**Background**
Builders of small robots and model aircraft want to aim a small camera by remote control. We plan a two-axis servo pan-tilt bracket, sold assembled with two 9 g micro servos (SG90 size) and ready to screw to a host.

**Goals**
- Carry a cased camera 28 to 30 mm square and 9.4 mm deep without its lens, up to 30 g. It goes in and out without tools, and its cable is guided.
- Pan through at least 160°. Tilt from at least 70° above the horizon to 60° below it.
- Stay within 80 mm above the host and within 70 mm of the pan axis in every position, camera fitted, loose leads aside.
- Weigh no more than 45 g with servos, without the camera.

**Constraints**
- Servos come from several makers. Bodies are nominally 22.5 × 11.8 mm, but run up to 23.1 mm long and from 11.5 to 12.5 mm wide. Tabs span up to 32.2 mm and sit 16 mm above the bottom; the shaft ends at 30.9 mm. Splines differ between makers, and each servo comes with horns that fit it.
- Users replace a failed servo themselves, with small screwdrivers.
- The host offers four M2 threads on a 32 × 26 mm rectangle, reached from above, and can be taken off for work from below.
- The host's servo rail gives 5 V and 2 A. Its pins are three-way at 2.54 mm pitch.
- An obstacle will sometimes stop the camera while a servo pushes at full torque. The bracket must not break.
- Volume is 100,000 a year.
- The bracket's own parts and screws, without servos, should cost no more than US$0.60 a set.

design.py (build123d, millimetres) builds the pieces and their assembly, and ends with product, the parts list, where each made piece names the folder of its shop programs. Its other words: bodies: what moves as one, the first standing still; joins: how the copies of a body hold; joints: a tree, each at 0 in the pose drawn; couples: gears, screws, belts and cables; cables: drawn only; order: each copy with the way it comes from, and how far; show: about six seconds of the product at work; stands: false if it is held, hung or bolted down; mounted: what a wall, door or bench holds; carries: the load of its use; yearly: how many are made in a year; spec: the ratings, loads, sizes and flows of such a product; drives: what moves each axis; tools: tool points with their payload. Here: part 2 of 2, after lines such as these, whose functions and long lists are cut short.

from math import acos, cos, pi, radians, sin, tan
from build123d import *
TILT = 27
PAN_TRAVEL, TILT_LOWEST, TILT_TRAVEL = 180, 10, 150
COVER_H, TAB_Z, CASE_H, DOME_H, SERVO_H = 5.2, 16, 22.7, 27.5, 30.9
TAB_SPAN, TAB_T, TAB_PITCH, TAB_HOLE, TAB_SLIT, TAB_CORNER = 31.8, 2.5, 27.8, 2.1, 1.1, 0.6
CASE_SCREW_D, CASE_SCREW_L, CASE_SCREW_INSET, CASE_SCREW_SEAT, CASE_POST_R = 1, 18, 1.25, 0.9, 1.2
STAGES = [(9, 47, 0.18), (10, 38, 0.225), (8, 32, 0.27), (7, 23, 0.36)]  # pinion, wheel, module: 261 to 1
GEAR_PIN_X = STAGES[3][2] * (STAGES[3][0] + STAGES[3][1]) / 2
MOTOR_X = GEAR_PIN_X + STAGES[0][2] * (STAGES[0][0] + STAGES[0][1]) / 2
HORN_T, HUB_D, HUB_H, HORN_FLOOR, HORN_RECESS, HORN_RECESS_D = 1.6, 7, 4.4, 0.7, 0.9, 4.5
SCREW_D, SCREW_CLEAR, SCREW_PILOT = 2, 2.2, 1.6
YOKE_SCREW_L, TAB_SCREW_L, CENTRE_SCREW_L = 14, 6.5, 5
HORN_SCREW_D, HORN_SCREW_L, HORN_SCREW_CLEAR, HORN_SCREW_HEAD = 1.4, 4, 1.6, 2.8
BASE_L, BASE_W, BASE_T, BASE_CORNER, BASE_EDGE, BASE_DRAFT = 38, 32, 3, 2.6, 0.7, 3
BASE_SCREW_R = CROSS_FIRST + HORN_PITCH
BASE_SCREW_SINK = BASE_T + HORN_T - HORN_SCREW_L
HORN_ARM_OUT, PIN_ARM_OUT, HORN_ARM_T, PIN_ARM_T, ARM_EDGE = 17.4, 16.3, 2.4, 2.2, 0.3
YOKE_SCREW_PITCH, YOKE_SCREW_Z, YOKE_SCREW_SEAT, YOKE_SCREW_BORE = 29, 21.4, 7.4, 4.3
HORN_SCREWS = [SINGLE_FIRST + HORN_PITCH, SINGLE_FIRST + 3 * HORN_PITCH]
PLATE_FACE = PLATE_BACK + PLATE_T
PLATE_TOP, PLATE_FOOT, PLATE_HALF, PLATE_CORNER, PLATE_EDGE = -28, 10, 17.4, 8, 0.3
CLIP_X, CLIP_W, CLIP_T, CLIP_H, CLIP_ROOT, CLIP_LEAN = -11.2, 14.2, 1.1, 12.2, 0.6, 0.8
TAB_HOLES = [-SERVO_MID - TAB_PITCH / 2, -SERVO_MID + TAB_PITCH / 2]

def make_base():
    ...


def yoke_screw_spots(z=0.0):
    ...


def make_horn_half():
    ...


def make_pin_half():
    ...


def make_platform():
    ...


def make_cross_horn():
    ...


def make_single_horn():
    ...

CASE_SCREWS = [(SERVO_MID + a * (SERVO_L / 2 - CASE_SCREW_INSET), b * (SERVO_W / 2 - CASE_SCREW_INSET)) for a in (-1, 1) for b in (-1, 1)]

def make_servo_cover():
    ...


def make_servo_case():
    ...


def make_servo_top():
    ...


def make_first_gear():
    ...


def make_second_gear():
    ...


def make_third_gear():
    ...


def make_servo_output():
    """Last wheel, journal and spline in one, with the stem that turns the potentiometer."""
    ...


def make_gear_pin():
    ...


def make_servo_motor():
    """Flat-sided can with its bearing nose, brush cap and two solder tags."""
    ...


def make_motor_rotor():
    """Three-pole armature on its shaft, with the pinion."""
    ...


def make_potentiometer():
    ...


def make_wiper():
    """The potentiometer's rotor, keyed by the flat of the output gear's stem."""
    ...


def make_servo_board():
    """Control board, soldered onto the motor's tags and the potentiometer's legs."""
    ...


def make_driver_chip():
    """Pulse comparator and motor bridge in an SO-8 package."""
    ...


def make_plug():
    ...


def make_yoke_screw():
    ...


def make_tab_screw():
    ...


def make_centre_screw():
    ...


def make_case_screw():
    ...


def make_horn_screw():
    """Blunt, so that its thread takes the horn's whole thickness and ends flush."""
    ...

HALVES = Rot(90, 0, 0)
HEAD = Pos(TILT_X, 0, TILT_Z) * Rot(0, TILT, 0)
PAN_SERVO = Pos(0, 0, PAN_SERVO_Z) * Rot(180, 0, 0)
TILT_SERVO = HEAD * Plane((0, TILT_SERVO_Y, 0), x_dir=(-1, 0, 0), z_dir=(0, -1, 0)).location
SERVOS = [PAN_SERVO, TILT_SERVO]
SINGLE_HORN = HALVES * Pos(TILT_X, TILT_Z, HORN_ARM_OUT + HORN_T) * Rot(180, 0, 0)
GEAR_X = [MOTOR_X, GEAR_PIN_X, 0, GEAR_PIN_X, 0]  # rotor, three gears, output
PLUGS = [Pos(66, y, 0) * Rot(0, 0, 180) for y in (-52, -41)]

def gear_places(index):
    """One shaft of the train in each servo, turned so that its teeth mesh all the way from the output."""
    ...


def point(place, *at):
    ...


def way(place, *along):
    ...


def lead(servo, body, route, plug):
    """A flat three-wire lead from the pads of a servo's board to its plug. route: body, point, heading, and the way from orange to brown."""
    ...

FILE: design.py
if __name__ == "__main__":
    cover, case, top, output = make_servo_cover(), make_servo_case(), make_servo_top(), make_servo_output()
    first_gear, second_gear, third_gear, gear_pin = make_first_gear(), make_second_gear(), make_third_gear(), make_gear_pin()
    motor, rotor, pot, board, chip = make_servo_motor(), make_motor_rotor(), make_potentiometer(), make_servo_board(), make_driver_chip()
    yoke_screw, tab_screw, centre_screw = make_yoke_screw(), make_tab_screw(), make_centre_screw()
    horn_screw, case_screw, wiper, plug = make_horn_screw(), make_case_screw(), make_wiper(), make_plug()
    assembly = Compound(children=[
        Location() * make_base(),  # Base-1
        HALVES * make_horn_half(),  # Horn half-1
        HALVES * make_pin_half(),  # Pin half-1
        HEAD * make_platform(),  # Platform-1
        Pos(0, 0, BASE_T) * make_cross_horn(),  # Cross horn-1
        SINGLE_HORN * make_single_horn(),  # Single horn-1
        *[HALVES * Pos(*spot) * Rot(180, 0, 0) * yoke_screw for spot in yoke_screw_spots(-YOKE_SCREW_SEAT)],  # Yoke screw
        *[TILT_SERVO * Pos(-x, 0, TAB_Z + TAB_T) * tab_screw for x in TAB_HOLES],  # Tab screw
        *[servo * Pos(0, 0, SERVO_H + HORN_FLOOR) * centre_screw for servo in SERVOS],  # Centre screw
        *[Rot(0, 0, 90 * k) * Pos(BASE_SCREW_R, 0, BASE_SCREW_SINK) * Rot(180, 0, 0) * horn_screw for k in range(4)],  # Horn screw
        *[SINGLE_HORN * Pos(-r, 0, HORN_T + HORN_ARM_T) * horn_screw for r in HORN_SCREWS],  # Horn screw
        *[servo * cover for servo in SERVOS],  # Servo cover
        *[servo * case for servo in SERVOS],  # Servo case
        *[servo * top for servo in SERVOS],  # Servo top
        *[servo * Pos(x, y, CASE_SCREW_SEAT) * Rot(180, 0, 0) * case_screw for servo in SERVOS for x, y in CASE_SCREWS],  # Servo case screw
        *[servo * Pos(MOTOR_X, 0, 0) * motor for servo in SERVOS],  # Servo motor
        *[place * rotor for place in gear_places(0)],  # Servo rotor
        *[place * first_gear for place in gear_places(1)],  # Servo first gear
        *[place * second_gear for place in gear_places(2)],  # Servo second gear
        *[place * third_gear for place in gear_places(3)],  # Servo third gear
        *[place * output for place in gear_places(4)],  # Servo output
        *[servo * Pos(GEAR_PIN_X, 0, 0) * gear_pin for servo in SERVOS],  # Servo gear pin
        *[servo * pot for servo in SERVOS],  # Servo potentiometer
        *[place * wiper for place in gear_places(4)],  # Servo wiper
        *[servo * board for servo in SERVOS],  # Servo board
        *[servo * chip for servo in SERVOS],  # Servo driver chip
        *[place * plug for place in PLUGS],  # Plug
    ])

STALL, PAYLOAD = 0.16, 0.03
SG90 = f"SG90 micro servo, 4.8 V, {STALL} N m at stall, with 261:1 spur gearbox"
BLUE, WHITE, NYLON = "clear #0a22c8 plastic", "white plastic", "#17181a plastic"
SERVO_FIXED = {  # finish, material, grams
    "Servo cover": (BLUE, "PC", 0.5), "Servo case": (BLUE, "PC", 1.1), "Servo top": (BLUE, "PC", 1.2),
    "Servo motor": ("steel", "steel", 2.5), "Servo gear pin": ("steel", "steel", 0.13),
    "Servo potentiometer": ("#c8702c plastic", "PBT-GF30", 0.5), "Servo board": ("#1c7a40 plastic", "FR4", 0.3), "Servo driver chip": ("black plastic", "epoxy", 0.07)}
SERVO_TRAIN = {
    "Servo rotor": ("brass", "steel", 1.3), "Servo first gear": (WHITE, "PA6", 0.1), "Servo second gear": (WHITE, "PA6", 0.12),
    "Servo third gear": (WHITE, "PA6", 0.2), "Servo output": (WHITE, "PA6", 0.4)}
SERVO_PARTS = {**SERVO_FIXED, **SERVO_TRAIN, "Servo wiper": ("black plastic", "acetal (POM)", 0.07), "Servo case screw": ("steel", "steel", 0.12)}
TRAIN = list(SERVO_TRAIN)
AXES = [("pan", "yoke"), ("tilt", "head")]  # each servo's joint, and the link that carries its case


def copies(name, *numbers):
    return [f"{name}-{n}" for n in numbers]


def servo_case(n):
    return [f"{name}-{n}" for name in SERVO_FIXED] + copies("Servo case screw", *range(4 * n - 3, 4 * n + 1))


def whole_servo(n):
    return servo_case(n) + [f"{name}-{n}" for name in (*TRAIN, "Servo wiper")]


def shaft(axis, index):
    """The body and joint of one shaft of a servo's train."""
    return axis if index == 4 else f"{axis} {TRAIN[index].removeprefix('Servo ')}"


HORN_SIDE, PIN_SIDE = [0, -1, 0], [0, 1, 0]
PAN_ROUTE = [
    ("yoke", (-13.3, 0.6, 28.4), (-1, 0.15, -0.7), (0, 1, 0)),
    ("yoke", (-15.1, 7.3, 17.8), (0, 0.5, -0.8), (-0.4, 1, 0.3)),
    ("base", (-10.2, 14.4, 9.5), (0.8, 0.5, -0.4), (-0.2, 0.6, 1)),
    ("base", (41, 10, 7.3), (1, -0.3, 0.05), (0, 0, 1)),
    ("base", (76, -4, 11), (1, -0.6, 0.05), (0, 0, 1)),
    ("base", (111, -38, 5), (0.1, -1, -0.15), (1, 0.1, 0.8)),
    ("base", (88, -56, 2.5), (-1, 0.1, -0.05), (-0.1, -1, 0.2))]
# The tilt lead turns back under its servo, clear of platform and camera, and slides through the pin arm's window, which keeps it there.
# It drops outside the arm and passes below the head's sweep
TILT_ROUTE = [
    ("head", point(HEAD, 12, 9.2, -2.8), way(HEAD, 0.6, 0, -1), way(HEAD, 0.2, 1, 0.1)),
    ("yoke", (8, 15.2, 30), (-0.3, 1, 0), (1, 0.3, 0.8)),
    ("yoke", (6, 23, 17), (0.2, 0.3, -1), (1, 0, 0.2)),
    ("base", (20, 32, 5), (1, 0.2, -0.1), (0, -0.6, 1)),
    ("base", (54, 26, 6), (1, -0.1, 0.5), (-0.5, 0, 1)),
    ("base", (73, 23, 27.5), (1, -0.8, 0.3), (-0.3, 0, 1)),
    ("base", (86, 3, 31), (0.4, -1, 0.1), (0, 0, 1)),
    ("base", (88, -31, 12), (-0.5, -0.6, -0.8), (0.8, -0.6, 0))]

product = {
    "name": "Two-axis micro-servo pan-tilt camera mount",
    "yearly": 100000,
    "pieces": {
        "Base": {"folder": "base", "material": "PA6", "finish": NYLON},
        "Horn half": {"folder": "horn_half", "material": "PA6", "finish": NYLON},
        "Pin half": {"folder": "pin_half", "material": "PA6", "finish": NYLON},
        "Platform": {"folder": "platform", "material": "PA6", "finish": NYLON},
        "Cross horn": {"bought": "SG90 cross horn, trimmed", "finish": WHITE, "material": "PA6", "grams": 0.3},
        "Single horn": {"bought": "SG90 single-arm horn, trimmed", "finish": "#d4d8d8 plastic", "material": "PA6", "grams": 0.2},
        "Yoke screw": {"bought": f"TAPPING {SCREW_D}x{YOKE_SCREW_L}"},
        "Tab screw": {"bought": f"TAPPING {SCREW_D}x{TAB_SCREW_L}"},
        "Centre screw": {"bought": f"low pan head tapping screw {SCREW_D} x {CENTRE_SCREW_L}, cross recess", "finish": "zinc steel", "material": "steel", "grams": 0.15,
                         "threads": [{"male": True, "d": SCREW_D, "pitch": -0.9, "from": [0, 0, 0], "to": [0, 0, -CENTRE_SCREW_L]}]},
        "Horn screw": {"bought": f"countersunk tapping screw {HORN_SCREW_D} x {HORN_SCREW_L}, blunt, cross recess", "finish": "zinc steel", "material": "steel", "grams": 0.05,
                       "threads": [{"male": True, "d": HORN_SCREW_D, "pitch": -0.63, "from": [0, 0, -0.7], "to": [0, 0, -HORN_SCREW_L]}]},
        **{name: {"bought": SG90, "finish": finish, "material": material, "grams": grams} for name, (finish, material, grams) in SERVO_PARTS.items()},
        "Plug": {"bought": "servo lead socket, 3-way, 2.54 mm", "finish": "black plastic", "material": "PA6", "grams": 1.6},  # comes crimped on the servo's lead, whose 1.2 g are counted here
    },
    "bodies": {
        "base": ["Base-1", "Cross horn-1", "Servo output-1", "Servo wiper-1", "Centre screw-1", *copies("Horn screw", 1, 2, 3, 4), *copies("Plug", 1, 2)],
        "yoke": ["Horn half-1", "Pin half-1", "Single horn-1", "Servo output-2", "Servo wiper-2", "Centre screw-2", *copies("Yoke screw", 1, 2), *copies("Horn screw", 5, 6), *servo_case(1)],
        "head": ["Platform-1", *copies("Tab screw", 1, 2), *servo_case(2)],
        **{shaft(axis, i): [f"{TRAIN[i]}-{n}"] for n, (axis, _) in enumerate(AXES, 1) for i in range(4)},
    },
    "joins": [*[[half, "Servo top-1", "press"] for half in ("Horn half-1", "Pin half-1")],  # the tabs in their crush ribs
              ["Platform-1", "Pin half-1", "snap"]],  # the ear, sprung 0.7 over the pivot pin
    "joints": [
        {"name": "pan", "type": "hinge", "on": "base", "moves": "yoke", "at": point(PAN_SERVO, 0, 0, DOME_H), "axis": [0, 0, 1], "range": [-PAN_TRAVEL / 2, PAN_TRAVEL / 2]},
        {"name": "tilt", "type": "hinge", "on": "yoke", "moves": "head", "at": point(HEAD, 0, 0, 0), "axis": PIN_SIDE, "range": [TILT_LOWEST - TILT, TILT_LOWEST + TILT_TRAVEL - TILT]},
        *[{"name": shaft(axis, i), "type": "hinge", "on": link, "moves": shaft(axis, i), "at": point(servo, GEAR_X[i], 0, TAB_Z), "axis": way(servo, 0, 0, 1)}
          for servo, (axis, link) in zip(SERVOS, AXES) for i in range(4)],
    ],
    "couples": [{"follows": shaft(axis, i), "drive": shaft(axis, i + 1), "ratio": -STAGES[i][1] / STAGES[i][0], "between": [f"{TRAIN[i]}-{n}", f"{TRAIN[i + 1]}-{n}"]}
                for n, (axis, _) in enumerate(AXES, 1) for i in (3, 2, 1, 0)],
    # peak is the stall torque at 4.8 V; rated, a third of it, is an estimate. 60 degrees take 0.11 s. The nylon gears have no margin at stall.
    "drives": [{"joint": axis, "by": [f"Servo case-{n}", f"Servo output-{n}"], "rated": 0.05, "peak": STALL, "speed": 545, "brake": False} for n, (axis, _) in enumerate(AXES, 1)],
    "tools": [{"on": "Platform-1", "at": point(HEAD, CLIP_X, 0, PLATE_FACE + CLIP_H), "payload_kg": PAYLOAD}],
    # One rail: 4.8 to 5 V, 2 A, from the host's servo driver, on red (plus) and brown (ground) of each lead; 1 A a servo at stall.
    # Pan: Plug-1, its lead, Servo board-1; the chip there drives Servo motor-1 and reads Servo potentiometer-1. Orange carries the 50 Hz command pulse.
    # Tilt: Plug-2, its lead, Servo board-2, Servo motor-2 and Servo potentiometer-2 likewise. There is no brake or stop button: the host cuts the rail.
    # The leads hang free; their points on the base give their lie and are no fixings
    "cables": lead(PAN_SERVO, "yoke", PAN_ROUTE, PLUGS[0]) + lead(TILT_SERVO, "head", TILT_ROUTE, PLUGS[1]),
    "order": [
        {"put": ["Base-1"]},
        {"put": ["Cross horn-1"], "from": [0, 0, 1], "travel": 15},
        {"put": copies("Horn screw", 1, 2, 3, 4), "from": [0, 0, -1], "travel": 8},
        {"group": "horn arm", "steps": [
            {"put": ["Horn half-1"]},
            {"put": ["Single horn-1"], "from": HORN_SIDE, "travel": 10},
            {"put": copies("Horn screw", 5, 6), "from": PIN_SIDE, "travel": 8}]},
        # The platform lies in a nest that backs its posts. Both servos are centred by a 1.5 ms pulse before their splines enter the horns.
        {"group": "head", "steps": [
            {"put": ["Platform-1"]},
            {"put": whole_servo(2), "from": way(HEAD, 0, 0, -1), "travel": 20},
            {"put": copies("Tab screw", 1, 2), "from": HORN_SIDE, "travel": 20}]},
        # The head is sprung onto the pivot pin and stays on it; its lead is drawn through the window.
        # The horn half then closes on the spigots, on the spline tooth that leaves the centred platform upright.
        {"group": "yoke", "steps": [
            {"put": ["Pin half-1"]},
            {"put": whole_servo(1), "from": HORN_SIDE, "travel": 20},
            {"put": ["@head"], "from": way(HEAD, -1, 0, 0), "travel": 25},
            {"put": ["@horn arm"], "from": HORN_SIDE, "travel": 25},
            {"put": copies("Yoke screw", 1, 2), "from": PIN_SIDE, "travel": 25},  # 0.1 N m; the shut seam takes their pull
            {"put": ["Centre screw-2"], "from": HORN_SIDE, "travel": 10}]},
        {"put": ["@yoke"], "from": [0, 0, 1], "travel": 20},
        {"put": ["Centre screw-1"], "from": [0, 0, -1], "travel": 10},
        {"put": copies("Plug", 1, 2), "from": [0, 0, 1], "travel": 10},  # they arrive on the servos' leads and go to the host's driver
    ],
    "show": [
        {"move": {"tilt": 90 - TILT}, "seconds": 1},
        {"move": {"pan": -60}, "seconds": 1},
        {"move": {"pan": 60, "tilt": 40}, "seconds": 1.6},
        {"move": {"pan": 10, "tilt": 100}, "seconds": 1.2},
        {"move": {"pan": 0, "tilt": 0}, "seconds": 1.2},
    ],
    "carries": [{"on": ["Platform-1"], "newtons": round(PAYLOAD * 9.81, 2)}],
    # In use the base is screwed to its host by four M2 screws: loose, it tips with a camera, or on a slope when panned aside.
    "stands": False,
    "mounted": ["Base-1"],
    # the second load is what a stalled tilt servo presses against an obstacle at the platform's far edge
    "spec": {"grams": 38, "volts": 5, "loads": [
        {"on": "Platform-1", "newtons": round(PAYLOAD * 9.81, 2), "way": [0, 0, -1], "at": point(HEAD, CLIP_X, 0, PLATE_FACE)},
        {"on": "Platform-1", "newtons": round(1000 * STALL / -PLATE_TOP, 1), "way": way(HEAD, 0, 0, -1), "at": point(HEAD, PLATE_TOP + 0.5, 0, PLATE_FACE)}]},
}
